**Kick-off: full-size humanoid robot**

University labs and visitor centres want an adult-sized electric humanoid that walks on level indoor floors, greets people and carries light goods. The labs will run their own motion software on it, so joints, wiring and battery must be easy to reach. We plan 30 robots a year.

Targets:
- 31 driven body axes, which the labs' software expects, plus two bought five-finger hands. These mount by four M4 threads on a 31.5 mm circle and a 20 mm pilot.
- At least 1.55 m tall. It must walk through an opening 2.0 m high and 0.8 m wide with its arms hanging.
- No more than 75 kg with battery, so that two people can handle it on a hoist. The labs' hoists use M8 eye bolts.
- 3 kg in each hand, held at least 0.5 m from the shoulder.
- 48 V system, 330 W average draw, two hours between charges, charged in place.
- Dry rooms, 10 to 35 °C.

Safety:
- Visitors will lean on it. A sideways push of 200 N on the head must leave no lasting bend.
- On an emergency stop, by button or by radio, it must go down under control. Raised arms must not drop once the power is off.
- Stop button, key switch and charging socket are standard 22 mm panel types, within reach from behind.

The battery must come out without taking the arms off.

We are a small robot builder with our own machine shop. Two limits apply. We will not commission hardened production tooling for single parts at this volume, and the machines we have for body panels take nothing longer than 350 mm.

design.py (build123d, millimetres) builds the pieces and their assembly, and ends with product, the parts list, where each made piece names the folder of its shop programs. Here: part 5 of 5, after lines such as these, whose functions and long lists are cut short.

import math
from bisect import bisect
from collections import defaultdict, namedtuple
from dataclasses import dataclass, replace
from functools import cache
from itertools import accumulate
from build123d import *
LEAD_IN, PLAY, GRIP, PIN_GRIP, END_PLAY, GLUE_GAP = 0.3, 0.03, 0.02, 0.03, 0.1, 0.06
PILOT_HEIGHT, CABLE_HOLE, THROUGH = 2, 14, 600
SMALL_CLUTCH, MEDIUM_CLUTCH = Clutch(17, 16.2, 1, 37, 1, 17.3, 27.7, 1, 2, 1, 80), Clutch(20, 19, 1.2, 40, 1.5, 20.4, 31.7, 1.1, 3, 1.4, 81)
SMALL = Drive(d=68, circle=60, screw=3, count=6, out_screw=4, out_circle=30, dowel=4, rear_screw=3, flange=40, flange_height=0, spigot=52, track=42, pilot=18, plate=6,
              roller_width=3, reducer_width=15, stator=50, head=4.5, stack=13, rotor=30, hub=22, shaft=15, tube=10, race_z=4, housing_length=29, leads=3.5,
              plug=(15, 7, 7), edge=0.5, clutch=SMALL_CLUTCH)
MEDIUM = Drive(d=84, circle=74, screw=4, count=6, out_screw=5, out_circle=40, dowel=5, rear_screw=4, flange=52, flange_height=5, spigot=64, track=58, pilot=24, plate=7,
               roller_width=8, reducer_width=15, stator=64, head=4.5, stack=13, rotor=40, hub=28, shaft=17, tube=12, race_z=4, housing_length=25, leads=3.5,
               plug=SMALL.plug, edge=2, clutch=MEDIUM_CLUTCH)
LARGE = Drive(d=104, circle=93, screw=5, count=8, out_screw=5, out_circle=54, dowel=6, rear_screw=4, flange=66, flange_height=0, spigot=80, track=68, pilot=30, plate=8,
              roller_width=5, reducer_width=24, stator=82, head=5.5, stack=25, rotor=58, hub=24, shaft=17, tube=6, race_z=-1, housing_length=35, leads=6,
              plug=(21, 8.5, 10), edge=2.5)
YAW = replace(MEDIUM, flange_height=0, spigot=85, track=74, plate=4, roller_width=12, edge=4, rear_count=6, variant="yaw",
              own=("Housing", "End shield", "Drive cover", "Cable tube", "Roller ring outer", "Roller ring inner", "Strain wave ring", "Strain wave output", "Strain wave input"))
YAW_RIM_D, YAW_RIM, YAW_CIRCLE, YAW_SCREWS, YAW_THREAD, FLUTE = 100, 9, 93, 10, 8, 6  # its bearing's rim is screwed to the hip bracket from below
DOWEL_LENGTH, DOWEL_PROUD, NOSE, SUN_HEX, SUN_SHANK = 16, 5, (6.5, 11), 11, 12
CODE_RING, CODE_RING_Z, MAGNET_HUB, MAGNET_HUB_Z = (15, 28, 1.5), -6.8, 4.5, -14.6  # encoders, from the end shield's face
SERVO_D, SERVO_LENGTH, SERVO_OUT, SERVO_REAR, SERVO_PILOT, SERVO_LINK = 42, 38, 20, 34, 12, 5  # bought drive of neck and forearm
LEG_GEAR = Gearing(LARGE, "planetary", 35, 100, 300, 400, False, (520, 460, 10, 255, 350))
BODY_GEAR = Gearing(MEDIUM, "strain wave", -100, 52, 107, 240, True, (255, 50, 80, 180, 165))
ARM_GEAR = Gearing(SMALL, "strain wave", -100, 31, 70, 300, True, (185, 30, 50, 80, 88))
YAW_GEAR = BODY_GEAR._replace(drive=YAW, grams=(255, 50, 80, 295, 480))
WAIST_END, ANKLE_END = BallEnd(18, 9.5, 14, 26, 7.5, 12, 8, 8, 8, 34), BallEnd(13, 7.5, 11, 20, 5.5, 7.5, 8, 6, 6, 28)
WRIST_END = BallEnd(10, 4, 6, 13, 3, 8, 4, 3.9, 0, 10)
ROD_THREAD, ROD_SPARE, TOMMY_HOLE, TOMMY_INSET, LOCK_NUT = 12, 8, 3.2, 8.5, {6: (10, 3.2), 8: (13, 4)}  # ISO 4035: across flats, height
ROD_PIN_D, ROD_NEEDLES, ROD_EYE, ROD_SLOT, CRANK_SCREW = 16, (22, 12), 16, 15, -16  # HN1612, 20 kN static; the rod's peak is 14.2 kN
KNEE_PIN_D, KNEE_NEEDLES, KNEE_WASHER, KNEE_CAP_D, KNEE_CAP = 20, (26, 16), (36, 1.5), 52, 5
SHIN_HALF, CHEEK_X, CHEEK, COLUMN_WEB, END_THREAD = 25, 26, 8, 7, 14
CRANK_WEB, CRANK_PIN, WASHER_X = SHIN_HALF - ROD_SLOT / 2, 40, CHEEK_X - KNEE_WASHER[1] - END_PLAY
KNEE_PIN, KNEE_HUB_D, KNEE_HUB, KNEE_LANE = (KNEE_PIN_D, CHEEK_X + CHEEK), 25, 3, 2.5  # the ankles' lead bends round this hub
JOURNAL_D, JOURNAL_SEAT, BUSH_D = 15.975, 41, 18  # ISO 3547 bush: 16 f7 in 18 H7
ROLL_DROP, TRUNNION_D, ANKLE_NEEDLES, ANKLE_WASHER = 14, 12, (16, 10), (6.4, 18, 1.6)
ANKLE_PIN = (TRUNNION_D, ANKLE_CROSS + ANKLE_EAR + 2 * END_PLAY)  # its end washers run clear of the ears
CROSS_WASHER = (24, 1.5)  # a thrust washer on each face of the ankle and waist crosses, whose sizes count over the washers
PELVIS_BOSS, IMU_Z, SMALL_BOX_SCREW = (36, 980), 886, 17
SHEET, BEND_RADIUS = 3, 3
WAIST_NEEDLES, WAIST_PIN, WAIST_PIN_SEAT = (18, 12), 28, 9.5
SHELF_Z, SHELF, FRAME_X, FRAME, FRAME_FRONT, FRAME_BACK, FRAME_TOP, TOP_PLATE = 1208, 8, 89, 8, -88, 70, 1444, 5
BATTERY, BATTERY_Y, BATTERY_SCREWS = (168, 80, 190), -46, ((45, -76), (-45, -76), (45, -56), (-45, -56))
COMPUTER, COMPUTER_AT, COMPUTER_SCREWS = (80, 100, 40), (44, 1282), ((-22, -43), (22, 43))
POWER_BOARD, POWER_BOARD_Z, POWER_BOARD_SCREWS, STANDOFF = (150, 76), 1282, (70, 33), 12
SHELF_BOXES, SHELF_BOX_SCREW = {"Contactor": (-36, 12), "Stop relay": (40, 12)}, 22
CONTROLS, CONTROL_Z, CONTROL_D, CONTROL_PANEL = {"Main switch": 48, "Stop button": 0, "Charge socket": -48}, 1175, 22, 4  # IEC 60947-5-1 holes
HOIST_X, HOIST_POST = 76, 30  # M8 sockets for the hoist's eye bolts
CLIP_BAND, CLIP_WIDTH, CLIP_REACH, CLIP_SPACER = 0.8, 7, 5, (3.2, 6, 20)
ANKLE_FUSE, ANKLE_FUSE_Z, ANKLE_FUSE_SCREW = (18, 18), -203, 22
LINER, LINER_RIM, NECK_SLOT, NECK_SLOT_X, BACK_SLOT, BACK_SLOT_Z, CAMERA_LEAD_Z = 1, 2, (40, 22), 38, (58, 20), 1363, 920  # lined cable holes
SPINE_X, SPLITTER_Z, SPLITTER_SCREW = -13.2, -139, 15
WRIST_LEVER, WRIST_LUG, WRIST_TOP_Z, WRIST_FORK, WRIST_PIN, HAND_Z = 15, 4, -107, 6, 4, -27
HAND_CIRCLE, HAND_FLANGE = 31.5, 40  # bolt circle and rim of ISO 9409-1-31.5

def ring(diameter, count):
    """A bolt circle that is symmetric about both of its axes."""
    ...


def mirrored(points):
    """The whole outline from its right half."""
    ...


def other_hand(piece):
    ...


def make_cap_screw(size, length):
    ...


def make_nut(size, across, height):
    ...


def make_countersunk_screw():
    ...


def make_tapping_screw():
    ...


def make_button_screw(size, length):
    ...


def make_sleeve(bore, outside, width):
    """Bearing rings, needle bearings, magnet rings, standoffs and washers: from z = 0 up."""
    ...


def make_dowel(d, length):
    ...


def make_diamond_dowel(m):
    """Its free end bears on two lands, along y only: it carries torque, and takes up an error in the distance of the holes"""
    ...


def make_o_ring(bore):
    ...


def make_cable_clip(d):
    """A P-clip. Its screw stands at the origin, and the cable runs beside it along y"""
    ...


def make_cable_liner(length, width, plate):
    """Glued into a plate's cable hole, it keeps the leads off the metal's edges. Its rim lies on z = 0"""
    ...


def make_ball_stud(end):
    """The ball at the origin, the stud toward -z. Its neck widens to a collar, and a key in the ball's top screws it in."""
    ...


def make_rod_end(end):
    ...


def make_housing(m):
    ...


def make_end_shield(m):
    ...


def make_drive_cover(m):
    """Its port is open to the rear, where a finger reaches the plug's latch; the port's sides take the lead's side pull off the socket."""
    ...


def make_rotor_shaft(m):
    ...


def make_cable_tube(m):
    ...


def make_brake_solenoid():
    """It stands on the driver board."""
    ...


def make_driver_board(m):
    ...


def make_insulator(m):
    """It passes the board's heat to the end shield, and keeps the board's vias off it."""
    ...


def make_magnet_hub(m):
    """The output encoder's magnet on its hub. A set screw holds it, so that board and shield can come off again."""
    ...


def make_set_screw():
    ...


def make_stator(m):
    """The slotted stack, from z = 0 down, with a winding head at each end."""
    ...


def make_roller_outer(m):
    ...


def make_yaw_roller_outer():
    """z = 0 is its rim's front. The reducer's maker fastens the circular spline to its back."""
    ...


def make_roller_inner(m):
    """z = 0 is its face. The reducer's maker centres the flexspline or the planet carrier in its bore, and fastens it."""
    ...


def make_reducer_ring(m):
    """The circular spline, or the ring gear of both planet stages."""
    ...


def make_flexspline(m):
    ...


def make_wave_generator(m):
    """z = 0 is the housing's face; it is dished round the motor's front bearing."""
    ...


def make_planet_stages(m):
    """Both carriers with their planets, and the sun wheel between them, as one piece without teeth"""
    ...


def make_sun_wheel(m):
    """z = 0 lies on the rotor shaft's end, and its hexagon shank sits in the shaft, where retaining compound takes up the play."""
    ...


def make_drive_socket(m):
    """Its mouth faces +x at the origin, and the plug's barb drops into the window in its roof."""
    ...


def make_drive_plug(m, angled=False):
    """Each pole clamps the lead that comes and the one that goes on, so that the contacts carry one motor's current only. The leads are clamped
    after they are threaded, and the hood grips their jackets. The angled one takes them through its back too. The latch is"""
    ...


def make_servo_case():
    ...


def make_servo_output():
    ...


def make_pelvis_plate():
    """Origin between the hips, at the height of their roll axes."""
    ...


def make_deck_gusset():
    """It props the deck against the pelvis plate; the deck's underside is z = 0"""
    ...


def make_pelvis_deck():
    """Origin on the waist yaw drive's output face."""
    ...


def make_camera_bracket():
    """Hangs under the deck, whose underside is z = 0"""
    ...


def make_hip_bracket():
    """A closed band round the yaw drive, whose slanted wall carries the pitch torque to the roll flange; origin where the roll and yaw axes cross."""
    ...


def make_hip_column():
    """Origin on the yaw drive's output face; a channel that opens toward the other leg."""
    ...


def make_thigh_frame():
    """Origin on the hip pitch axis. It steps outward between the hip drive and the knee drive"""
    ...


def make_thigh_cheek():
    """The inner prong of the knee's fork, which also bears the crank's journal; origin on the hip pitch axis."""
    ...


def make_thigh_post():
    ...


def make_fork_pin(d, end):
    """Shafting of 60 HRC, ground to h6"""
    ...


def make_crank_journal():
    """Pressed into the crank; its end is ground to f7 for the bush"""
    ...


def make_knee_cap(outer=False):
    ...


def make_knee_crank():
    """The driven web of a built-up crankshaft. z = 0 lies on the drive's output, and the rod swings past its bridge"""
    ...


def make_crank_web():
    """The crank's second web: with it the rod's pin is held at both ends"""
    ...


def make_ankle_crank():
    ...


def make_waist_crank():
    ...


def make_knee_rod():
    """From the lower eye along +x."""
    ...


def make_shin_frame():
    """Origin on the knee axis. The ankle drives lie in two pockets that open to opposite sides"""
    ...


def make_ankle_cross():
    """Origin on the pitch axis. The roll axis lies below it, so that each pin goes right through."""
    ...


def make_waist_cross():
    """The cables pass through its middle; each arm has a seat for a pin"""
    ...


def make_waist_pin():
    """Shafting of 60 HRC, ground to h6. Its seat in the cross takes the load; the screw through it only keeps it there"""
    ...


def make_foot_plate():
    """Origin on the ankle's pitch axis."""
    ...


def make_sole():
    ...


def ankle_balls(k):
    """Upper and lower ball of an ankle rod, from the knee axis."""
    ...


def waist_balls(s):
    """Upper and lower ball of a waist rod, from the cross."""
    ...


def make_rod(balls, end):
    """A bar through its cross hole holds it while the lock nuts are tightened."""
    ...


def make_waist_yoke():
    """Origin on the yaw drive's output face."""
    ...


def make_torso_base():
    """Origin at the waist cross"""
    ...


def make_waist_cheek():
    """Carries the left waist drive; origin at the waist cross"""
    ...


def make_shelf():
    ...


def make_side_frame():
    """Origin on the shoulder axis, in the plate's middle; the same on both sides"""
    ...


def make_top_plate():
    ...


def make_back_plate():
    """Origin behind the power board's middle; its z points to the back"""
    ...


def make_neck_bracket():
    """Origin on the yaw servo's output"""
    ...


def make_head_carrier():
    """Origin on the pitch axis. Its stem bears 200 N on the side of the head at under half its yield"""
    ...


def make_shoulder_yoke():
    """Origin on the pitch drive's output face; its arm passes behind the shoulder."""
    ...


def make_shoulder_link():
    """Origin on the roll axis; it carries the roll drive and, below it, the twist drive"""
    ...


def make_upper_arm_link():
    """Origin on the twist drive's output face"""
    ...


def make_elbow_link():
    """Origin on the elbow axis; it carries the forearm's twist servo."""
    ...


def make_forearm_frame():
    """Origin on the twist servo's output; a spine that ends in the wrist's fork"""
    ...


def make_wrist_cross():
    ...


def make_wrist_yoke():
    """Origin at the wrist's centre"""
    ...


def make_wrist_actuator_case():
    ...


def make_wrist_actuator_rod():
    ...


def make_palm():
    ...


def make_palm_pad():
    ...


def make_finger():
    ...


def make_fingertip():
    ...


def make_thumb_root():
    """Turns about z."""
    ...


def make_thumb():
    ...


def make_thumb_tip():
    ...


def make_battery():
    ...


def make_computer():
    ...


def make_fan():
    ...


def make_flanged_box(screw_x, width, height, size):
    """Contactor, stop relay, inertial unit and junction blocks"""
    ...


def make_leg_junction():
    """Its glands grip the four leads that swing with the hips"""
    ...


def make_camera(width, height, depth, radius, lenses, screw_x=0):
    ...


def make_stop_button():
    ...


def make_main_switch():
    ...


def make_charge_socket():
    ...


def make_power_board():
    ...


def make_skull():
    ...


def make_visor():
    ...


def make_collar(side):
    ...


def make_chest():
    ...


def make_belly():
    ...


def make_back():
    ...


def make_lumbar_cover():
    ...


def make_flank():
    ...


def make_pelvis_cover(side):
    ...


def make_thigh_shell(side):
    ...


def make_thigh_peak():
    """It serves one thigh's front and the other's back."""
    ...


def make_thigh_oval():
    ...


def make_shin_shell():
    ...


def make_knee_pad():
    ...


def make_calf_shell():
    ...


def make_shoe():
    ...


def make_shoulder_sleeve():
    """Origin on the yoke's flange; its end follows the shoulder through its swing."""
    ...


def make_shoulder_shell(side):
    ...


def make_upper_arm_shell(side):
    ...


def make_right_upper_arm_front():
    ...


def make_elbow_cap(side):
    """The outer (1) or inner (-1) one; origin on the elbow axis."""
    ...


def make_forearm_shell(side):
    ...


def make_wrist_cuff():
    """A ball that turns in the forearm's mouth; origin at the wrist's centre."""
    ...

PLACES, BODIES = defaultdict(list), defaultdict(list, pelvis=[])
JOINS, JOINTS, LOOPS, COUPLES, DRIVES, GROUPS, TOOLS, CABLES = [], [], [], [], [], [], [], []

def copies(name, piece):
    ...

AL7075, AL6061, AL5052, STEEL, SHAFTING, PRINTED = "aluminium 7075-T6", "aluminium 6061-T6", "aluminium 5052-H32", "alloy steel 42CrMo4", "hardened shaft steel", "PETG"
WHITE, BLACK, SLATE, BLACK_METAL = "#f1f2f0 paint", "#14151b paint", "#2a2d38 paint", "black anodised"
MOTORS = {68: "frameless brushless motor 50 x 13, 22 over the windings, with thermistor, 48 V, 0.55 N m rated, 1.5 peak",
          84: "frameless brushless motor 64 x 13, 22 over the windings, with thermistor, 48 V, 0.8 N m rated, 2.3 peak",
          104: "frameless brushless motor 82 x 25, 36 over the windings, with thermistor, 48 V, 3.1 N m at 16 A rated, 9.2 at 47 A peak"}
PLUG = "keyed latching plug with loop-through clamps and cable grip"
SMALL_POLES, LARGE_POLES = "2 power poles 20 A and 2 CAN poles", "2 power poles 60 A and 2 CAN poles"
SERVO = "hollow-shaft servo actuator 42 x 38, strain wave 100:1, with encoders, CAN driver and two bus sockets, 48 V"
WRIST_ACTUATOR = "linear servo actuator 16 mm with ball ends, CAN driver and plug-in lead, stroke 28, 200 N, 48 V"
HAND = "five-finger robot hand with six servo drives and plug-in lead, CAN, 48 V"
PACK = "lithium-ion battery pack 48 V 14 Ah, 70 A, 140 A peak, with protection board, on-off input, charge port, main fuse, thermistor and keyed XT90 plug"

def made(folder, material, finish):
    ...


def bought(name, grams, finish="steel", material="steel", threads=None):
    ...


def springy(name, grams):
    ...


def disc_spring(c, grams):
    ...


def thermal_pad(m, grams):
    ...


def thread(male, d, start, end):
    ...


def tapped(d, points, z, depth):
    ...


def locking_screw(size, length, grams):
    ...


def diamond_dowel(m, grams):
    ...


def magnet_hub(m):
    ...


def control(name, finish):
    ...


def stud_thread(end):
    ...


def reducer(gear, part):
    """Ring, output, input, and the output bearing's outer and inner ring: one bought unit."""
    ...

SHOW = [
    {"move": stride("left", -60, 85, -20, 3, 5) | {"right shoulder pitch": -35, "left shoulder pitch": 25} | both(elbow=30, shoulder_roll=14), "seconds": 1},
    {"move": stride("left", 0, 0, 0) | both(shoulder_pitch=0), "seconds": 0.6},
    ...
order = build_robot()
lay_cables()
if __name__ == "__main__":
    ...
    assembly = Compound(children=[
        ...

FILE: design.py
        *copies("Cable tube 84 yaw", make_cable_tube(YAW)),  # Cable tube 84 yaw
        *copies("Roller ring outer 84 yaw", make_yaw_roller_outer()),  # Roller ring outer 84 yaw
        *copies("Roller ring inner 84 yaw", make_roller_inner(YAW)),  # Roller ring inner 84 yaw
        *copies("Strain wave ring 84 yaw", make_reducer_ring(YAW)),  # Strain wave ring 84 yaw
        *copies("Strain wave output 84 yaw", make_flexspline(YAW)),  # Strain wave output 84 yaw
        *copies("Strain wave input 84 yaw", make_wave_generator(YAW)),  # Strain wave input 84 yaw
        *copies("Housing 104", make_housing(LARGE)),  # Housing 104
        *copies("End shield 104", make_end_shield(LARGE)),  # End shield 104
        *copies("Drive cover 104", make_drive_cover(LARGE)),  # Drive cover 104
        *copies("Rotor shaft 104", make_rotor_shaft(LARGE)),  # Rotor shaft 104
        *copies("Cable tube 104", make_cable_tube(LARGE)),  # Cable tube 104
        *copies("Driver board 104", make_driver_board(LARGE)),  # Driver board 104
        *copies("Insulator 104", make_insulator(LARGE)),  # Insulator 104
        *copies("Stator 104", make_stator(LARGE)),  # Stator 104
        *copies("Rotor 104", make_sleeve(LARGE.hub, LARGE.rotor, LARGE.stack - 1)),  # Rotor 104
        *copies("Roller ring outer 104", make_roller_outer(LARGE)),  # Roller ring outer 104
        *copies("Roller ring inner 104", make_roller_inner(LARGE)),  # Roller ring inner 104
        *copies("O-ring 104", make_o_ring(LARGE.stator - 2)),  # O-ring 104
        *copies("Planetary ring 104", make_reducer_ring(LARGE)),  # Planetary ring 104
        *copies("Planetary output 104", make_planet_stages(LARGE)),  # Planetary output 104
        *copies("Planetary input 104", make_sun_wheel(LARGE)),  # Planetary input 104
        *copies("Strain wave ring 84", make_reducer_ring(MEDIUM)),  # Strain wave ring 84
        *copies("Strain wave output 84", make_flexspline(MEDIUM)),  # Strain wave output 84
        *copies("Strain wave input 84", make_wave_generator(MEDIUM)),  # Strain wave input 84
        *copies("Strain wave ring 68", make_reducer_ring(SMALL)),  # Strain wave ring 68
        *copies("Strain wave output 68", make_flexspline(SMALL)),  # Strain wave output 68
        *copies("Strain wave input 68", make_wave_generator(SMALL)),  # Strain wave input 68
        *copies("Bearing 6802 inner", make_sleeve(15, 17.9, 5)),  # Bearing 6802 inner
        *copies("Bearing 6802 outer", make_sleeve(18.3, 24, 5)),  # Bearing 6802 outer
        *copies("Bearing 6803 inner", make_sleeve(17, 19.9, 5)),  # Bearing 6803 inner
        *copies("Bearing 6803 outer", make_sleeve(20.3, 26, 5)),  # Bearing 6803 outer
        *copies("Motor encoder ring 15", make_sleeve(*CODE_RING)),  # Motor encoder ring 15
        *copies("Output encoder ring 10", make_magnet_hub(SMALL)),  # Output encoder ring 10
        *copies("Output encoder ring 12", make_magnet_hub(MEDIUM)),  # Output encoder ring 12
        *copies("Output encoder ring 6", make_magnet_hub(LARGE)),  # Output encoder ring 6
        *copies("Brake solenoid", make_brake_solenoid()),  # Brake solenoid
        *copies("Drive socket", make_drive_socket(SMALL)),  # Drive socket
        *copies("Drive plug", make_drive_plug(SMALL)),  # Drive plug
        *copies("Angled drive plug", make_drive_plug(SMALL, angled=True)),  # Angled drive plug
        *copies("Leg drive socket", make_drive_socket(LARGE)),  # Leg drive socket
        *copies("Leg drive plug", make_drive_plug(LARGE)),  # Leg drive plug
        *copies("Servo case", make_servo_case()),  # Servo case
        *copies("Servo output", make_servo_output()),  # Servo output
        *copies("Pelvis plate", make_pelvis_plate()),  # Pelvis plate
        *copies("Pelvis deck", make_pelvis_deck()),  # Pelvis deck
        *copies("Deck gusset", make_deck_gusset()),  # Deck gusset
        *copies("Hip bracket", make_hip_bracket()),  # Hip bracket
        *copies("Hip column", make_hip_column()),  # Hip column
        *copies("Thigh cheek", make_thigh_cheek()),  # Thigh cheek
        *copies("Thigh post", make_thigh_post()),  # Thigh post
        *copies("Knee crank", make_knee_crank()),  # Knee crank
        *copies("Knee crank web", make_crank_web()),  # Knee crank web
        *copies("Knee rod", make_knee_rod()),  # Knee rod
        *copies("Knee cap", make_knee_cap()),  # Knee cap
        *copies("Outer knee cap", make_knee_cap(outer=True)),  # Outer knee cap
        *copies("Shin frame", make_shin_frame()),  # Shin frame
        *copies("Ankle crank", make_ankle_crank()),  # Ankle crank
        *copies("Foot plate", make_foot_plate()),  # Foot plate
        *copies("Waist yoke", make_waist_yoke()),  # Waist yoke
        *copies("Waist cross", make_waist_cross()),  # Waist cross
        *copies("Waist crank", make_waist_crank()),  # Waist crank
        *copies("Torso base", make_torso_base()),  # Torso base
        *copies("Shelf", make_shelf()),  # Shelf
        *copies("Side frame", make_side_frame()),  # Side frame
        *copies("Top plate", make_top_plate()),  # Top plate
        *copies("Neck bracket", make_neck_bracket()),  # Neck bracket
        *copies("Shoulder yoke", make_shoulder_yoke()),  # Shoulder yoke
        *copies("Shoulder link", make_shoulder_link()),  # Shoulder link
        *copies("Upper arm link", make_upper_arm_link()),  # Upper arm link
        *copies("Elbow link", make_elbow_link()),  # Elbow link
        *copies("Forearm frame", make_forearm_frame()),  # Forearm frame
        *copies("Wrist yoke", make_wrist_yoke()),  # Wrist yoke
        *copies("Camera bracket", make_camera_bracket()),  # Camera bracket
        *copies("Back plate", make_back_plate()),  # Back plate
        *copies("Head carrier", make_head_carrier()),  # Head carrier
        *copies("Thigh frame left", make_thigh_frame()),  # Thigh frame left
        *copies("Thigh frame right", other_hand(make_thigh_frame())),  # Thigh frame right
        *copies("Waist cheek left", make_waist_cheek()),  # Waist cheek left
        *copies("Waist cheek right", other_hand(make_waist_cheek())),  # Waist cheek right
        *copies("Knee pin", make_fork_pin(*KNEE_PIN)),  # Knee pin
        *copies("Ankle pin", make_fork_pin(*ANKLE_PIN)),  # Ankle pin
        *copies("Waist pin", make_waist_pin()),  # Waist pin
        *copies("Crank journal", make_crank_journal()),  # Crank journal
        *copies("Ankle cross", make_ankle_cross()),  # Ankle cross
        *copies("Wrist cross", make_wrist_cross()),  # Wrist cross
        *copies("Long ankle rod", make_rod(ankle_balls(0), ANKLE_END)),  # Long ankle rod
        *copies("Short ankle rod", make_rod(ankle_balls(1), ANKLE_END)),  # Short ankle rod
        *copies("Waist rod", make_rod(waist_balls(1), WAIST_END)),  # Waist rod
        *copies("Sole", make_sole()),  # Sole
        *copies("Visor", make_visor()),  # Visor
        *copies("Skull", make_skull()),  # Skull
        *copies("Collar front", make_collar(-1)),  # Collar front
        *copies("Collar back", make_collar(1)),  # Collar back
        *copies("Chest", make_chest()),  # Chest
        *copies("Back", make_back()),  # Back
        *copies("Belly", make_belly()),  # Belly
        *copies("Lumbar cover", make_lumbar_cover()),  # Lumbar cover
        *copies("Pelvis shield", make_pelvis_cover(-1)),  # Pelvis shield
        *copies("Pelvis back", make_pelvis_cover(1)),  # Pelvis back
        *copies("Shin shell", make_shin_shell()),  # Shin shell
        *copies("Calf shell", make_calf_shell()),  # Calf shell
        *copies("Knee pad", make_knee_pad()),  # Knee pad
        *copies("Shoe", make_shoe()),  # Shoe
        *copies("Shoulder sleeve", make_shoulder_sleeve()),  # Shoulder sleeve
        *copies("Shoulder front", make_shoulder_shell(-1)),  # Shoulder front
        *copies("Shoulder back", make_shoulder_shell(1)),  # Shoulder back
        *copies("Wrist cuff", make_wrist_cuff()),  # Wrist cuff
        *copies("Flank left", make_flank()),  # Flank left
        *copies("Flank right", other_hand(make_flank())),  # Flank right
        *copies("Thigh oval left", make_thigh_oval()),  # Thigh oval left
        *copies("Thigh oval right", other_hand(make_thigh_oval())),  # Thigh oval right
        *copies("Upper arm front left", make_upper_arm_shell(-1)),  # Upper arm front left
        *copies("Upper arm front right", make_right_upper_arm_front()),  # Upper arm front right
        *copies("Upper arm back left", make_upper_arm_shell(1)),  # Upper arm back left
        *copies("Upper arm back right", other_hand(make_upper_arm_shell(1))),  # Upper arm back right
        *copies("Outer elbow cap left", make_elbow_cap(1)),  # Outer elbow cap left
        *copies("Outer elbow cap right", other_hand(make_elbow_cap(1))),  # Outer elbow cap right
        *copies("Forearm front left", make_forearm_shell(-1)),  # Forearm front left
        *copies("Forearm front right", other_hand(make_forearm_shell(-1))),  # Forearm front right
        *copies("Forearm back left", make_forearm_shell(1)),  # Forearm back left
        *copies("Forearm back right", other_hand(make_forearm_shell(1))),  # Forearm back right
        *copies("Thigh front left", make_thigh_shell(-1)),  # Thigh front left
        *copies("Thigh front right", other_hand(make_thigh_shell(-1))),  # Thigh front right
        *copies("Thigh back left", make_thigh_shell(1)),  # Thigh back left
        *copies("Thigh back right", other_hand(make_thigh_shell(1))),  # Thigh back right
        *copies("Thigh peak left", make_thigh_peak()),  # Thigh peak left
        *copies("Thigh peak right", other_hand(make_thigh_peak())),  # Thigh peak right
        *copies("Inner elbow cap left", other_hand(make_elbow_cap(-1))),  # Inner elbow cap left
        *copies("Inner elbow cap right", make_elbow_cap(-1)),  # Inner elbow cap right
        *copies("Top plate liner", make_cable_liner(*NECK_SLOT, TOP_PLATE)),  # Top plate liner
        *copies("Back plate liner", make_cable_liner(*BACK_SLOT, SHEET)),  # Back plate liner
        *copies("Camera bracket liner", make_cable_liner(CABLE_HOLE, CABLE_HOLE, SHEET)),  # Camera bracket liner
        *copies("Rod end M8", make_rod_end(WAIST_END)),  # Rod end M8
        *copies("Ball stud M8", make_ball_stud(WAIST_END)),  # Ball stud M8
        *copies("Rod end M6", make_rod_end(ANKLE_END)),  # Rod end M6
        *copies("Ball stud M6", make_ball_stud(ANKLE_END)),  # Ball stud M6
        *copies("Lock nut M6", make_nut(6, *LOCK_NUT[6])),  # Lock nut M6
        *copies("Lock nut M8", make_nut(8, *LOCK_NUT[8])),  # Lock nut M8
        *copies("Wrist actuator", make_wrist_actuator_case()),  # Wrist actuator
        *copies("Wrist actuator rod", make_wrist_actuator_rod()),  # Wrist actuator rod
        *copies("Ball stud M4", make_ball_stud(WRIST_END)),  # Ball stud M4
        *copies("Palm left", make_palm()),  # Palm left
        *copies("Palm pad left", make_palm_pad()),  # Palm pad left
        *copies("Palm right", other_hand(make_palm())),  # Palm right
        *copies("Palm pad right", other_hand(make_palm_pad())),  # Palm pad right
        *copies("Finger", make_finger()),  # Finger
        *copies("Fingertip", make_fingertip()),  # Fingertip
        *copies("Thumb root", make_thumb_root()),  # Thumb root
        *copies("Thumb", make_thumb()),  # Thumb
        *copies("Thumb tip", make_thumb_tip()),  # Thumb tip
        *copies("Battery", make_battery()),  # Battery
        *copies("Motion computer", make_computer()),  # Motion computer
        *copies("Perception computer", make_computer()),  # Perception computer
        *copies("Fan", make_fan()),  # Fan
        *copies("Contactor", make_flanged_box(SHELF_BOX_SCREW, 30, 48, 4)),  # Contactor
        *copies("Stop relay", make_flanged_box(SHELF_BOX_SCREW, 30, 70, 4)),  # Stop relay
        *copies("Inertial unit", make_flanged_box(SMALL_BOX_SCREW, 24, 12, 3)),  # Inertial unit
        *copies("Leg junction", make_leg_junction()),  # Leg junction
        *copies("Ankle fuse box", make_flanged_box(ANKLE_FUSE_SCREW, *ANKLE_FUSE, 3)),  # Ankle fuse box
        *copies("Forearm splitter", make_flanged_box(SPLITTER_SCREW, 14, 12, 3)),  # Forearm splitter
        *copies("Depth camera", make_camera(90, 25, 25, 12.4, (-30, -10, 20, 33), 22.5)),  # Depth camera
        *copies("Head camera", make_camera(88, 24, 20, 11.9, (-30, 0, 30), 10)),  # Head camera
        *copies("Collar camera", make_camera(40, 14, 20, 6.5, (-11, 11))),  # Collar camera
        *copies("Stop button", make_stop_button()),  # Stop button
        *copies("Main switch", make_main_switch()),  # Main switch
        *copies("Charge socket", make_charge_socket()),  # Charge socket
        *copies("Stop button nut", make_nut(CONTROL_D, 27, 4)),  # Stop button nut
        *copies("Power board", make_power_board()),  # Power board
        *copies("Standoff", make_sleeve(3, 4.2, STANDOFF)),  # Standoff
        *copies("Hoist post", make_nut(8, 13, HOIST_POST)),  # Hoist post
        *copies("Cable clip 4", make_cable_clip(4)),  # Cable clip 4
        *copies("Cable clip 5", make_cable_clip(5)),  # Cable clip 5
        *copies("Cable clip 7", make_cable_clip(7)),  # Cable clip 7
        *copies("Clip spacer", make_sleeve(*CLIP_SPACER)),  # Clip spacer
        *copies("Needle bearing HK1210", make_sleeve(TRUNNION_D + PLAY, *ANKLE_NEEDLES)),  # Needle bearing HK1210
        *copies("Needle bearing HK1212", make_sleeve(TRUNNION_D + PLAY, *WAIST_NEEDLES)),  # Needle bearing HK1212
        *copies("Needle bearing HN1612", make_sleeve(ROD_PIN_D + PLAY, *ROD_NEEDLES)),  # Needle bearing HN1612
        *copies("Needle bearing HK2016", make_sleeve(KNEE_PIN_D + PLAY, *KNEE_NEEDLES)),  # Needle bearing HK2016
        *copies("Ankle washer", make_sleeve(*ANKLE_WASHER)),  # Ankle washer
        *copies("Locking screw M6x12", make_button_screw(6, 12)),  # Locking screw M6x12
        *copies("Locking screw M5x35", make_button_screw(5, 35)),  # Locking screw M5x35
        *copies("Knee shim", make_sleeve(KNEE_PIN_D + 0.2, *KNEE_WASHER)),  # Knee shim
        *copies("Cross shim", make_sleeve(TRUNNION_D + 0.2, *CROSS_WASHER)),  # Cross shim
        *copies("Crank bush", make_sleeve(ROD_PIN_D + PLAY, BUSH_D + 2 * GRIP, CHEEK)),  # Crank bush
        *copies("Hardened pin 16x50", make_dowel(ROD_PIN_D, 2 * SHIN_HALF)),  # Hardened pin 16x50
        *copies("Hardened pin 16x40", make_dowel(ROD_PIN_D, CRANK_PIN)),  # Hardened pin 16x40
        *copies("Dowel 4x20", make_dowel(4, 20)),  # Dowel 4x20
        *copies("Dowel 4x16", make_dowel(4, 16)),  # Dowel 4x16
        *copies("Dowel 4x12", make_diamond_dowel(SMALL)),  # Dowel 4x12
        *copies("Dowel 5x16", make_diamond_dowel(MEDIUM)),  # Dowel 5x16
        *copies("Dowel 6x16", make_diamond_dowel(LARGE)),  # Dowel 6x16
        *copies("Deck dowel", make_dowel(5, DOWEL_LENGTH)),  # Deck dowel
        *copies("Countersunk screw", make_countersunk_screw()),  # Countersunk screw
        *copies("Tapping screw", make_tapping_screw()),  # Tapping screw
        *copies("Set screw", make_set_screw()),  # Set screw
        *copies("Screw M2x6", make_cap_screw(2, 6)),  # Screw M2x6
        *copies("Screw M3x8", make_cap_screw(3, 8)),  # Screw M3x8
        *copies("Screw M3x10", make_cap_screw(3, 10)),  # Screw M3x10
        *copies("Screw M3x12", make_cap_screw(3, 12)),  # Screw M3x12
        *copies("Screw M3x16", make_cap_screw(3, 16)),  # Screw M3x16
        *copies("Screw M3x20", make_cap_screw(3, 20)),  # Screw M3x20
        *copies("Screw M3x25", make_cap_screw(3, 25)),  # Screw M3x25
        *copies("Screw M3x30", make_cap_screw(3, 30)),  # Screw M3x30
        *copies("Screw M4x10", make_cap_screw(4, 10)),  # Screw M4x10
        *copies("Screw M4x12", make_cap_screw(4, 12)),  # Screw M4x12
        *copies("Screw M4x16", make_cap_screw(4, 16)),  # Screw M4x16
        *copies("Screw M4x20", make_cap_screw(4, 20)),  # Screw M4x20
        *copies("Screw M4x30", make_cap_screw(4, 30)),  # Screw M4x30
        *copies("Screw M4x35", make_cap_screw(4, 35)),  # Screw M4x35
        *copies("Screw M4x40", make_cap_screw(4, 40)),  # Screw M4x40
        *copies("Screw M5x16", make_cap_screw(5, 16)),  # Screw M5x16
        *copies("Screw M5x20", make_cap_screw(5, 20)),  # Screw M5x20
        *copies("Screw M5x25", make_cap_screw(5, 25)),  # Screw M5x25
        *copies("Screw M5x40", make_cap_screw(5, 40)),  # Screw M5x40
        *copies("Screw M6x20", make_cap_screw(6, 20)),  # Screw M6x20
        *copies("Screw M8x16", make_cap_screw(8, 16)),  # Screw M8x16
    ])

    product = {
        "name": "Full-size humanoid robot",
        "yearly": 30,
        "pieces": {
            "Housing 68": made("housing_68", AL7075, BLACK_METAL),
            "End shield 68": made("end_shield_68", AL6061, BLACK_METAL),
            "Drive cover 68": made("drive_cover_68", AL6061, BLACK_METAL),
            "Rotor shaft 68": made("rotor_shaft_68", STEEL, "steel"),
            "Cable tube 68": made("cable_tube_68", AL6061, "aluminium"),
            "Brake star 68": made("brake_star_68", "stainless steel 304", "stainless steel"),
            "Disc spring 17": disc_spring(SMALL_CLUTCH, 1.2),
            "Friction washer 17": bought("hardened shim ring DIN 988 17 x 24 x 0.5", 0.9),
            "Circlip 17": springy("circlip DIN 471 17 x 1", 0.8),
            "Lead sleeve": bought("rigid glass-epoxy insulating sleeve 3.6 x 4 x 12", 0.1, "green plastic", "FR4"),
            "Wave washer 24": springy("bearing preload wave washer 19.5 x 23.5 x 0.3, 23 N fitted", 0.3),
            "Driver board 68": made("driver_board_68", "FR4", "green plastic"),

            "Insulator 68": thermal_pad(SMALL, 1.3),
            "Stator 68": bought(MOTORS[68], 76, "copper"),
            "Rotor 68": bought(MOTORS[68], 22),
            "Roller ring outer 68": reducer(ARM_GEAR, 3),
            "Roller ring inner 68": reducer(ARM_GEAR, 4),
            "O-ring 68": {"bought": f"ORING {SMALL.stator - 2}x1"},
            "Housing 68 ankle": made("housing_68_ankle", AL7075, BLACK_METAL),
            "Rotor shaft 68 ankle": made("rotor_shaft_68_ankle", STEEL, "steel"),
            "Cable tube 68 ankle": made("cable_tube_68_ankle", AL6061, "aluminium"),
            "Housing 84": made("housing_84", AL7075, BLACK_METAL),
            "End shield 84": made("end_shield_84", AL6061, BLACK_METAL),
            "Drive cover 84": made("drive_cover_84", AL6061, BLACK_METAL),
            "Output flange 84": made("output_flange_84", AL7075, BLACK_METAL),
            "Rotor shaft 84": made("rotor_shaft_84", STEEL, "steel"),
            "Cable tube 84": made("cable_tube_84", AL6061, "aluminium"),
            "Brake star 84": made("brake_star_84", "stainless steel 304", "stainless steel"),
            "Disc spring 20": disc_spring(MEDIUM_CLUTCH, 1.4),
            "Friction washer 20": bought("hardened shim ring DIN 988 20 x 28 x 0.3", 0.7),
            "Circlip 20": springy("circlip DIN 471 20 x 1.2", 1.3),
            "Wave washer 26": springy("bearing preload wave washer 21.5 x 25.5 x 0.3, 17 N fitted", 0.4),
            "Driver board 84": made("driver_board_84", "FR4", "green plastic"),
            "Insulator 84": thermal_pad(MEDIUM, 1.8),
            "Stator 84": bought(MOTORS[84], 140, "copper"),
            "Rotor 84": bought(MOTORS[84], 52),
            "Roller ring outer 84": reducer(BODY_GEAR, 3),
            "Roller ring inner 84": reducer(BODY_GEAR, 4),
            "O-ring 84": {"bought": f"ORING {MEDIUM.stator - 2}x1"},
            "Housing 84 yaw": made("housing_84_yaw", AL7075, BLACK_METAL),
            "End shield 84 yaw": made("end_shield_84_yaw", AL6061, BLACK_METAL),
            "Drive cover 84 yaw": made("drive_cover_84_yaw", AL6061, BLACK_METAL),
            "Cable tube 84 yaw": made("cable_tube_84_yaw", AL6061, "aluminium"),
            "Roller ring outer 84 yaw": reducer(YAW_GEAR, 3),
            "Roller ring inner 84 yaw": reducer(YAW_GEAR, 4),
            "Strain wave ring 84 yaw": reducer(YAW_GEAR, 0) | {"threads": tapped(YAW.rear_screw, YAW.rear_screws, -YAW.reducer_width, YAW_THREAD)},
            "Strain wave output 84 yaw": reducer(YAW_GEAR, 1),
            "Strain wave input 84 yaw": reducer(YAW_GEAR, 2),
            "Housing 104": made("housing_104", AL7075, BLACK_METAL),
            "End shield 104": made("end_shield_104", AL6061, BLACK_METAL),
            "Drive cover 104": made("drive_cover_104", AL6061, BLACK_METAL),
            "Rotor shaft 104": made("rotor_shaft_104", STEEL, "steel"),
            "Cable tube 104": made("cable_tube_104", AL6061, "aluminium"),
            "Driver board 104": made("driver_board_104", "FR4", "green plastic"),
            "Insulator 104": thermal_pad(LARGE, 2.8),
            "Stator 104": bought(MOTORS[104], 300, "copper"),
            "Rotor 104": bought(MOTORS[104], 160),
            "Roller ring outer 104": reducer(LEG_GEAR, 3),
            "Roller ring inner 104": reducer(LEG_GEAR, 4),
            "O-ring 104": {"bought": f"ORING {LARGE.stator - 2}x1"},
            "Planetary ring 104": reducer(LEG_GEAR, 0),
            "Planetary output 104": reducer(LEG_GEAR, 1),
            "Planetary input 104": reducer(LEG_GEAR, 2),
            "Strain wave ring 84": reducer(BODY_GEAR, 0),
            "Strain wave output 84": reducer(BODY_GEAR, 1),
            "Strain wave input 84": reducer(BODY_GEAR, 2),
            "Strain wave ring 68": reducer(ARM_GEAR, 0),
            "Strain wave output 68": reducer(ARM_GEAR, 1),
            "Strain wave input 68": reducer(ARM_GEAR, 2),
            "Bearing 6802 inner": {"bought": "BEARING 6802"},
            "Bearing 6802 outer": {"bought": "BEARING 6802"},
            "Bearing 6803 inner": {"bought": "BEARING 6803"},
            "Bearing 6803 outer": {"bought": "BEARING 6803"},
            "Motor encoder ring 15": bought("nonius encoder ring 15 x 28 x 1.5, 32 and 31 pole pairs", 4),
            "Output encoder ring 10": magnet_hub(SMALL),
            "Output encoder ring 12": magnet_hub(MEDIUM),
            "Output encoder ring 6": magnet_hub(LARGE),
            "Brake solenoid": bought("power-off pin brake solenoid 7 x 11 with solder pins, 48 V 1 W", 2, "brass"),
            "Drive socket": bought(f"keyed board socket with two solder lugs, {SMALL_POLES}", 2, "yellow plastic", "PA6"),
            "Drive plug": bought(f"{PLUG}, {SMALL_POLES}", 3, "black plastic", "PA6"),
            "Angled drive plug": bought(f"angled {PLUG}, {SMALL_POLES}", 3, "black plastic", "PA6"),
            "Leg drive socket": bought(f"keyed board socket with two solder lugs, {LARGE_POLES}", 5, "yellow plastic", "PA6"),
            "Leg drive plug": bought(f"{PLUG}, {LARGE_POLES}", 7, "black plastic", "PA6"),
            "Servo case": bought(SERVO, 180, BLACK_METAL, AL6061, tapped(3, ring(SERVO_REAR, 4), -SERVO_LENGTH, 8)),
            "Servo output": bought(SERVO, 35, threads=tapped(3, ring(SERVO_OUT, 4), 0, -8)),
            "Pelvis plate": made("pelvis_plate", AL7075, BLACK_METAL),
            "Pelvis deck": made("pelvis_deck", AL7075, BLACK_METAL),
            "Deck gusset": made("deck_gusset", AL7075, BLACK_METAL),
            "Hip bracket": made("hip_bracket", AL7075, BLACK_METAL),
            "Hip column": made("hip_column", AL7075, BLACK_METAL),
            "Thigh cheek": made("thigh_cheek", AL7075, WHITE),
            "Thigh post": made("thigh_post", AL7075, "aluminium"),
            "Knee crank": made("knee_crank", AL7075, "aluminium"),
            "Knee crank web": made("knee_crank_web", AL7075, "aluminium"),
            "Knee rod": made("knee_rod", AL7075, BLACK_METAL),
            "Knee cap": made("knee_cap", AL6061, WHITE),
            "Outer knee cap": made("outer_knee_cap", AL6061, WHITE),
            "Shin frame": made("shin_frame", AL7075, BLACK_METAL),
            "Ankle crank": made("ankle_crank", AL7075, "aluminium"),
            "Foot plate": made("foot_plate", AL7075, BLACK_METAL),
            "Waist yoke": made("waist_yoke", AL7075, BLACK_METAL),
            "Waist cross": made("waist_cross", AL7075, BLACK_METAL),
            "Waist crank": made("waist_crank", AL7075, "aluminium"),
            "Torso base": made("torso_base", AL7075, BLACK_METAL),
            "Shelf": made("shelf", AL6061, "aluminium"),
            "Side frame": made("side_frame", AL7075, "aluminium"),
            "Top plate": made("top_plate", AL6061, "aluminium"),
            "Neck bracket": made("neck_bracket", AL6061, BLACK_METAL),
            "Shoulder yoke": made("shoulder_yoke", AL7075, BLACK_METAL),
            "Shoulder link": made("shoulder_link", AL7075, "aluminium"),
            "Upper arm link": made("upper_arm_link", AL7075, "aluminium"),
            "Elbow link": made("elbow_link", AL7075, WHITE),
            "Forearm frame": made("forearm_frame", AL7075, "aluminium"),
            "Wrist yoke": made("wrist_yoke", AL7075, "aluminium"),
            "Camera bracket": made("camera_bracket", AL5052, BLACK_METAL),
            "Back plate": made("back_plate", AL5052, "aluminium"),
            "Head carrier": made("head_carrier", AL6061, BLACK_METAL),
            "Thigh frame left": made("thigh_frame_left", AL7075, WHITE),
            "Thigh frame right": made("thigh_frame_right", AL7075, WHITE),
            "Waist cheek left": made("waist_cheek_left", AL7075, "aluminium"),
            "Waist cheek right": made("waist_cheek_right", AL7075, "aluminium"),
            "Knee pin": made("knee_pin", SHAFTING, "steel"),
            "Ankle pin": made("ankle_pin", SHAFTING, "steel"),
            "Waist pin": made("waist_pin", SHAFTING, "steel"),
            "Crank journal": made("crank_journal", STEEL, "steel"),
            "Ankle cross": made("ankle_cross", STEEL, "blackened steel"),
            "Wrist cross": made("wrist_cross", "phosphor bronze", "bronze"),
            "Long ankle rod": made("long_ankle_rod", STEEL, "blackened steel"),
            "Short ankle rod": made("short_ankle_rod", STEEL, "blackened steel"),
            "Waist rod": made("waist_rod", STEEL, "blackened steel"),
            "Sole": made("sole", "rubber NR", "black rubber"),
            "Visor": made("visor", "PC", "#0c0d12 plastic"),
            "Skull": made("skull", PRINTED, BLACK),
            "Collar front": made("collar_front", PRINTED, SLATE),
            "Collar back": made("collar_back", PRINTED, SLATE),
            "Chest": made("chest", PRINTED, WHITE),
            "Back": made("back", PRINTED, WHITE),
            "Belly": made("belly", PRINTED, BLACK),
            "Lumbar cover": made("lumbar_cover", PRINTED, BLACK),
            "Pelvis shield": made("pelvis_shield", PRINTED, WHITE),
            "Pelvis back": made("pelvis_back", PRINTED, WHITE),
            "Shin shell": made("shin_shell", PRINTED, WHITE),
            "Calf shell": made("calf_shell", PRINTED, WHITE),
            "Knee pad": made("knee_pad", PRINTED, BLACK),
            "Shoe": made("shoe", PRINTED, SLATE),
            "Shoulder sleeve": made("shoulder_sleeve", PRINTED, BLACK),
            "Shoulder front": made("shoulder_front", PRINTED, WHITE),
            "Shoulder back": made("shoulder_back", PRINTED, WHITE),
            "Wrist cuff": made("wrist_cuff", PRINTED, WHITE),
            "Flank left": made("flank_left", PRINTED, SLATE),
            "Flank right": made("flank_right", PRINTED, SLATE),
            "Thigh oval left": made("thigh_oval_left", PRINTED, SLATE),
            "Thigh oval right": made("thigh_oval_right", PRINTED, SLATE),
            "Upper arm front left": made("upper_arm_front_left", PRINTED, WHITE),
            "Upper arm front right": made("upper_arm_front_right", PRINTED, WHITE),
            "Upper arm back left": made("upper_arm_back_left", PRINTED, WHITE),
            "Upper arm back right": made("upper_arm_back_right", PRINTED, WHITE),
            "Outer elbow cap left": made("outer_elbow_cap_left", PRINTED, WHITE),
            "Outer elbow cap right": made("outer_elbow_cap_right", PRINTED, WHITE),
            "Forearm front left": made("forearm_front_left", PRINTED, WHITE),
            "Forearm front right": made("forearm_front_right", PRINTED, WHITE),
            "Forearm back left": made("forearm_back_left", PRINTED, WHITE),
            "Forearm back right": made("forearm_back_right", PRINTED, WHITE),
            "Thigh front left": made("thigh_front_left", PRINTED, WHITE),
            "Thigh front right": made("thigh_front_right", PRINTED, WHITE),
            "Thigh back left": made("thigh_back_left", PRINTED, WHITE),
            "Thigh back right": made("thigh_back_right", PRINTED, WHITE),
            "Thigh peak left": made("thigh_peak_left", PRINTED, WHITE),
            "Thigh peak right": made("thigh_peak_right", PRINTED, WHITE),
            "Inner elbow cap left": made("inner_elbow_cap_left", PRINTED, WHITE),
            "Inner elbow cap right": made("inner_elbow_cap_right", PRINTED, WHITE),
            "Top plate liner": made("top_plate_liner", PRINTED, "black plastic"),
            "Back plate liner": made("back_plate_liner", PRINTED, "black plastic"),
            "Camera bracket liner": made("camera_bracket_liner", PRINTED, "black plastic"),
            "Rod end M8": bought("rod end with ball stud M8, wide angle", 42, threads=[thread(False, 8, (WAIST_END.reach, 0, 0), (WAIST_END.reach - ROD_THREAD - 2, 0, 0))]),
            "Ball stud M8": bought("rod end with ball stud M8, wide angle", 32, threads=stud_thread(WAIST_END)),
            "Rod end M6": bought("rod end M6 with heavy ball stud M8, wide angle", 20, threads=[thread(False, 6, (ANKLE_END.reach, 0, 0), (ANKLE_END.reach - ROD_THREAD - 2, 0, 0))]),
            "Ball stud M6": bought("rod end M6 with heavy ball stud M8, wide angle", 10, threads=stud_thread(ANKLE_END)),
            "Lock nut M6": {"bought": "ISO4035 M6"},
            "Lock nut M8": {"bought": "ISO4035 M8"},
            "Wrist actuator": bought(WRIST_ACTUATOR, 62, BLACK_METAL),
            "Wrist actuator rod": bought(WRIST_ACTUATOR, 10),
            "Ball stud M4": bought(WRIST_ACTUATOR, 4, threads=stud_thread(WRIST_END)),
            "Palm left": bought(HAND, 310, WHITE, AL6061, tapped(4, ring(HAND_CIRCLE, 4), HAND_Z, -9)),
            "Palm pad left": bought(HAND, 70, SLATE, "PA6"),
            "Palm right": bought(HAND, 310, WHITE, AL6061, tapped(4, ring(HAND_CIRCLE, 4), HAND_Z, -9)),
            "Palm pad right": bought(HAND, 70, SLATE, "PA6"),
            "Finger": bought(HAND, 24, WHITE, AL6061),
            "Fingertip": bought(HAND, 4, BLACK, "PA6"),
            "Thumb root": bought(HAND, 30, SLATE, AL6061),
            "Thumb": bought(HAND, 14, "aluminium", AL6061),
            "Thumb tip": bought(HAND, 8, BLACK, "PA6"),
            "Battery": bought(PACK, 4400, "#2b4a8a plastic", "PC-ABS V0", tapped(5, [(x, y - BATTERY_Y) for x, y in BATTERY_SCREWS], 0, 10)),
            "Motion computer": bought("motion computer with 6 terminated CAN FD ports, 12 V 20 W", 520, "dark grey paint", AL6061, tapped(4, [(-x, y) for x, y in COMPUTER_SCREWS], 0, 9)),
            "Perception computer": bought("perception computer with radio, 12 V 40 W", 520, "dark grey paint", AL6061, tapped(4, [(-x, y) for x, y in COMPUTER_SCREWS], 0, 9)),
            "Fan": bought("fan 60 x 15, 12 V 1.5 W", 32, "black plastic", "PBT-GF30"),
            "Contactor": bought("two-pole DC contactor 100 A with precharge, 12 V coil", 190, "black plastic", "PBT-GF30 V0"),
            "Stop relay": bought("safety relay with radio stop receiver and 2 s off-delay, 12 V 2 W", 90, "yellow plastic", "PA6 V0"),
            "Inertial unit": bought("inertial measurement unit, CAN, 48 V 0.5 W", 22, "orange paint", AL6061),
            "Leg junction": bought("fused junction block for power and CAN with bus terminator and cable glands, 10 ways, 58 V, 80 A", 90, "black plastic", "PA6 V0"),
            "Ankle fuse box": bought("in-line fuse box for power and CAN with cable grips, mini blade fuse 20 A, 58 V", 16, "grey plastic", "PA6 V0"),
            "Forearm splitter": bought("fused splitter for power and CAN with bus terminator, 3 ways, 58 V, 3 A", 6, "grey plastic", "PA6 V0"),
            "Depth camera": bought("depth camera 90 x 25 x 25, USB 5 V 2 W", 72, BLACK, AL6061, tapped(3, mirrored([(22.5, 0)]), 0, 6)),
            "Head camera": bought("stereo depth camera 88 x 24 x 20, USB 5 V 2 W", 60, SLATE, AL6061, tapped(3, mirrored([(10, 0)]), 0, 6)),
            "Collar camera": bought("wide-angle twin camera 40 x 14 x 20, USB 5 V 1 W", 16, "#6b7280 paint", AL6061),
            "Stop button": control("emergency stop button 22 mm, one-piece body, two NC contacts", "red plastic"),
            "Main switch": control("key switch 22 mm, on-off", "black plastic"),
            "Charge socket": control("keyed charge socket 22 mm, three poles, 60 V 10 A", "black plastic"),
            "Stop button nut": bought("panel nut M22 x 1", 6, "black plastic", "PA6", [thread(False, 22, (0, 0, 0), (0, 0, 4))]),
            "Power board": made("power_board", "FR4", "green plastic"),
            "Standoff": {"bought": f"STANDOFF M3x{STANDOFF}"},
            "Hoist post": bought("steel coupling nut M8 x 30", 24, "blackened steel", threads=tapped(8, [(0, 0)], 0, HOIST_POST)),
            "Cable clip 4": bought("screw-down cable clamp, P shape, for 4 mm", 0.4, "black plastic", "PA6"),
            "Cable clip 5": bought("screw-down cable clamp, P shape, for 5 mm", 0.4, "black plastic", "PA6"),
            "Cable clip 7": bought("screw-down cable clamp, P shape, for 7 mm", 0.4, "black plastic", "PA6"),
            "Clip spacer": bought("spacer sleeve 3.2 x 6 x 20", 1.1, BLACK_METAL, AL6061),
            "Needle bearing HK1210": bought("drawn cup needle bearing HK1210", 4.6),
            "Needle bearing HK1212": bought("drawn cup needle bearing HK1212", 9),
            "Needle bearing HN1612": bought("full complement drawn cup needle bearing HN1612", 14),
            "Needle bearing HK2016": bought("drawn cup needle bearing HK2016", 19),
            "Ankle washer": bought("large washer ISO 7093 M6", 2.8, "blackened steel"),
            "Locking screw M6x12": locking_screw(6, 12, 3.6),
            "Locking screw M5x35": locking_screw(5, 35, 5.5),
            "Knee shim": bought("steel-backed PTFE thrust washer 20 x 36 x 1.5", 8),
            "Cross shim": bought("steel-backed PTFE thrust washer 12 x 24 x 1.5", 3.8),
            "Crank bush": bought("steel-backed PTFE plain bearing bush ISO 3547 16 x 18 x 8", 3),
            "Hardened pin 16x50": bought("hardened and ground bearing pin 16 h6 x 50, 60 HRC", 78),
            "Hardened pin 16x40": bought("hardened and ground bearing pin 16 h6 x 40, 60 HRC", 62),
            "Dowel 4x20": {"bought": "ISO2338 4x20"},
            "Dowel 4x16": {"bought": "ISO2338 4x16"},
            "Dowel 4x12": diamond_dowel(SMALL, 1),
            "Dowel 5x16": diamond_dowel(MEDIUM, 1.9),
            "Dowel 6x16": diamond_dowel(LARGE, 3.1),
            "Deck dowel": {"bought": "ISO2338 5x16"},
            "Countersunk screw": {"bought": "ISO10642 M6x16"},
            "Tapping screw": {"bought": "TAPPING 2.9x9.5"},
            "Set screw": {"bought": "ISO4026 M2x3"},
            "Screw M2x6": {"bought": "ISO4762 M2x6"},
            "Screw M3x8": {"bought": "ISO4762 M3x8"},
            "Screw M3x10": {"bought": "ISO4762 M3x10"},
            "Screw M3x12": {"bought": "ISO4762 M3x12"},
            "Screw M3x16": {"bought": "ISO4762 M3x16"},
            "Screw M3x20": {"bought": "ISO4762 M3x20"},
            "Screw M3x25": {"bought": "ISO4762 M3x25"},
            "Screw M3x30": {"bought": "ISO4762 M3x30"},
            "Screw M4x10": {"bought": "ISO4762 M4x10"},
            "Screw M4x12": {"bought": "ISO4762 M4x12"},
            "Screw M4x16": {"bought": "ISO4762 M4x16"},
            "Screw M4x20": {"bought": "ISO4762 M4x20"},
            "Screw M4x30": {"bought": "ISO4762 M4x30"},
            "Screw M4x35": {"bought": "ISO4762 M4x35"},
            "Screw M4x40": {"bought": "ISO4762 M4x40"},
            "Screw M5x16": {"bought": "ISO4762 M5x16"},
            "Screw M5x20": {"bought": "ISO4762 M5x20"},
            "Screw M5x25": {"bought": "ISO4762 M5x25"},
            "Screw M5x40": {"bought": "ISO4762 M5x40"},
            "Screw M6x20": {"bought": "ISO4762 M6x20"},
            "Screw M8x16": {"bought": "ISO4762 M8x16"},
        },
        "bodies": dict(BODIES),
        "joins": JOINS,
        "joints": JOINTS,
        "loops": LOOPS,
        "couples": COUPLES,
        "drives": DRIVES,
        "tools": TOOLS,
        "balances": True,
        # The key switch on the back turns the battery's outlets on and off; the socket beside it leads to the battery's charge port
        # 48 V rail: battery, 14 Ah, 140 A peak, 80 A main fuse -> contactor -> trunk to the leg junction, and a cable to the power board
        #   leg junction, for each leg: 30 A hip roll; 15 A hip yaw; 30 A hip pitch; 40 A knee -> 20 A ankle fuse box -> both ankle drivers. Also 10 A waist yaw, 1 A inertial unit
        #   power board: 2 x 10 A waist drivers; 3 A neck yaw servo -> pitch servo;
        #     each arm, 15 A: shoulder pitch -> roll -> twist -> elbow -> forearm servo -> 3 A splitter -> wrist actuators and hand
        # A chain loops through the clamps of its plugs, so a plug's contacts bear one motor: 17 or 20 A peak on 20 A contacts, 47 on 60. No fuse is larger than the plugs behind it
        # In each drive, its driver board feeds the motor through the end shield, switches the brake solenoid and reads both encoder rings
        # 12 V rail: the battery's fused second outlet -> converter on the power board, 8 A -> both computers, both fans and the stop relay
        # Stop circuit: button or radio -> stop relay, which has the motion computer crouch and halt; 2 s later it opens the contactor and the brakes drop in
        # 5 V: USB from the perception computer -> head, collar and pelvis cameras. CAN runs beside the power in each chain
        # Each CAN bus has a terminator in the motion computer; the long ones have their second in the leg junction and the forearm splitters
        "cables": CABLES,
        "order": order,
        "show": SHOW,
        "spec": {"size": [None, None, 1750], "grams": 65000, "volts": 48, "watts": 330, "run_hours": 2},
    }
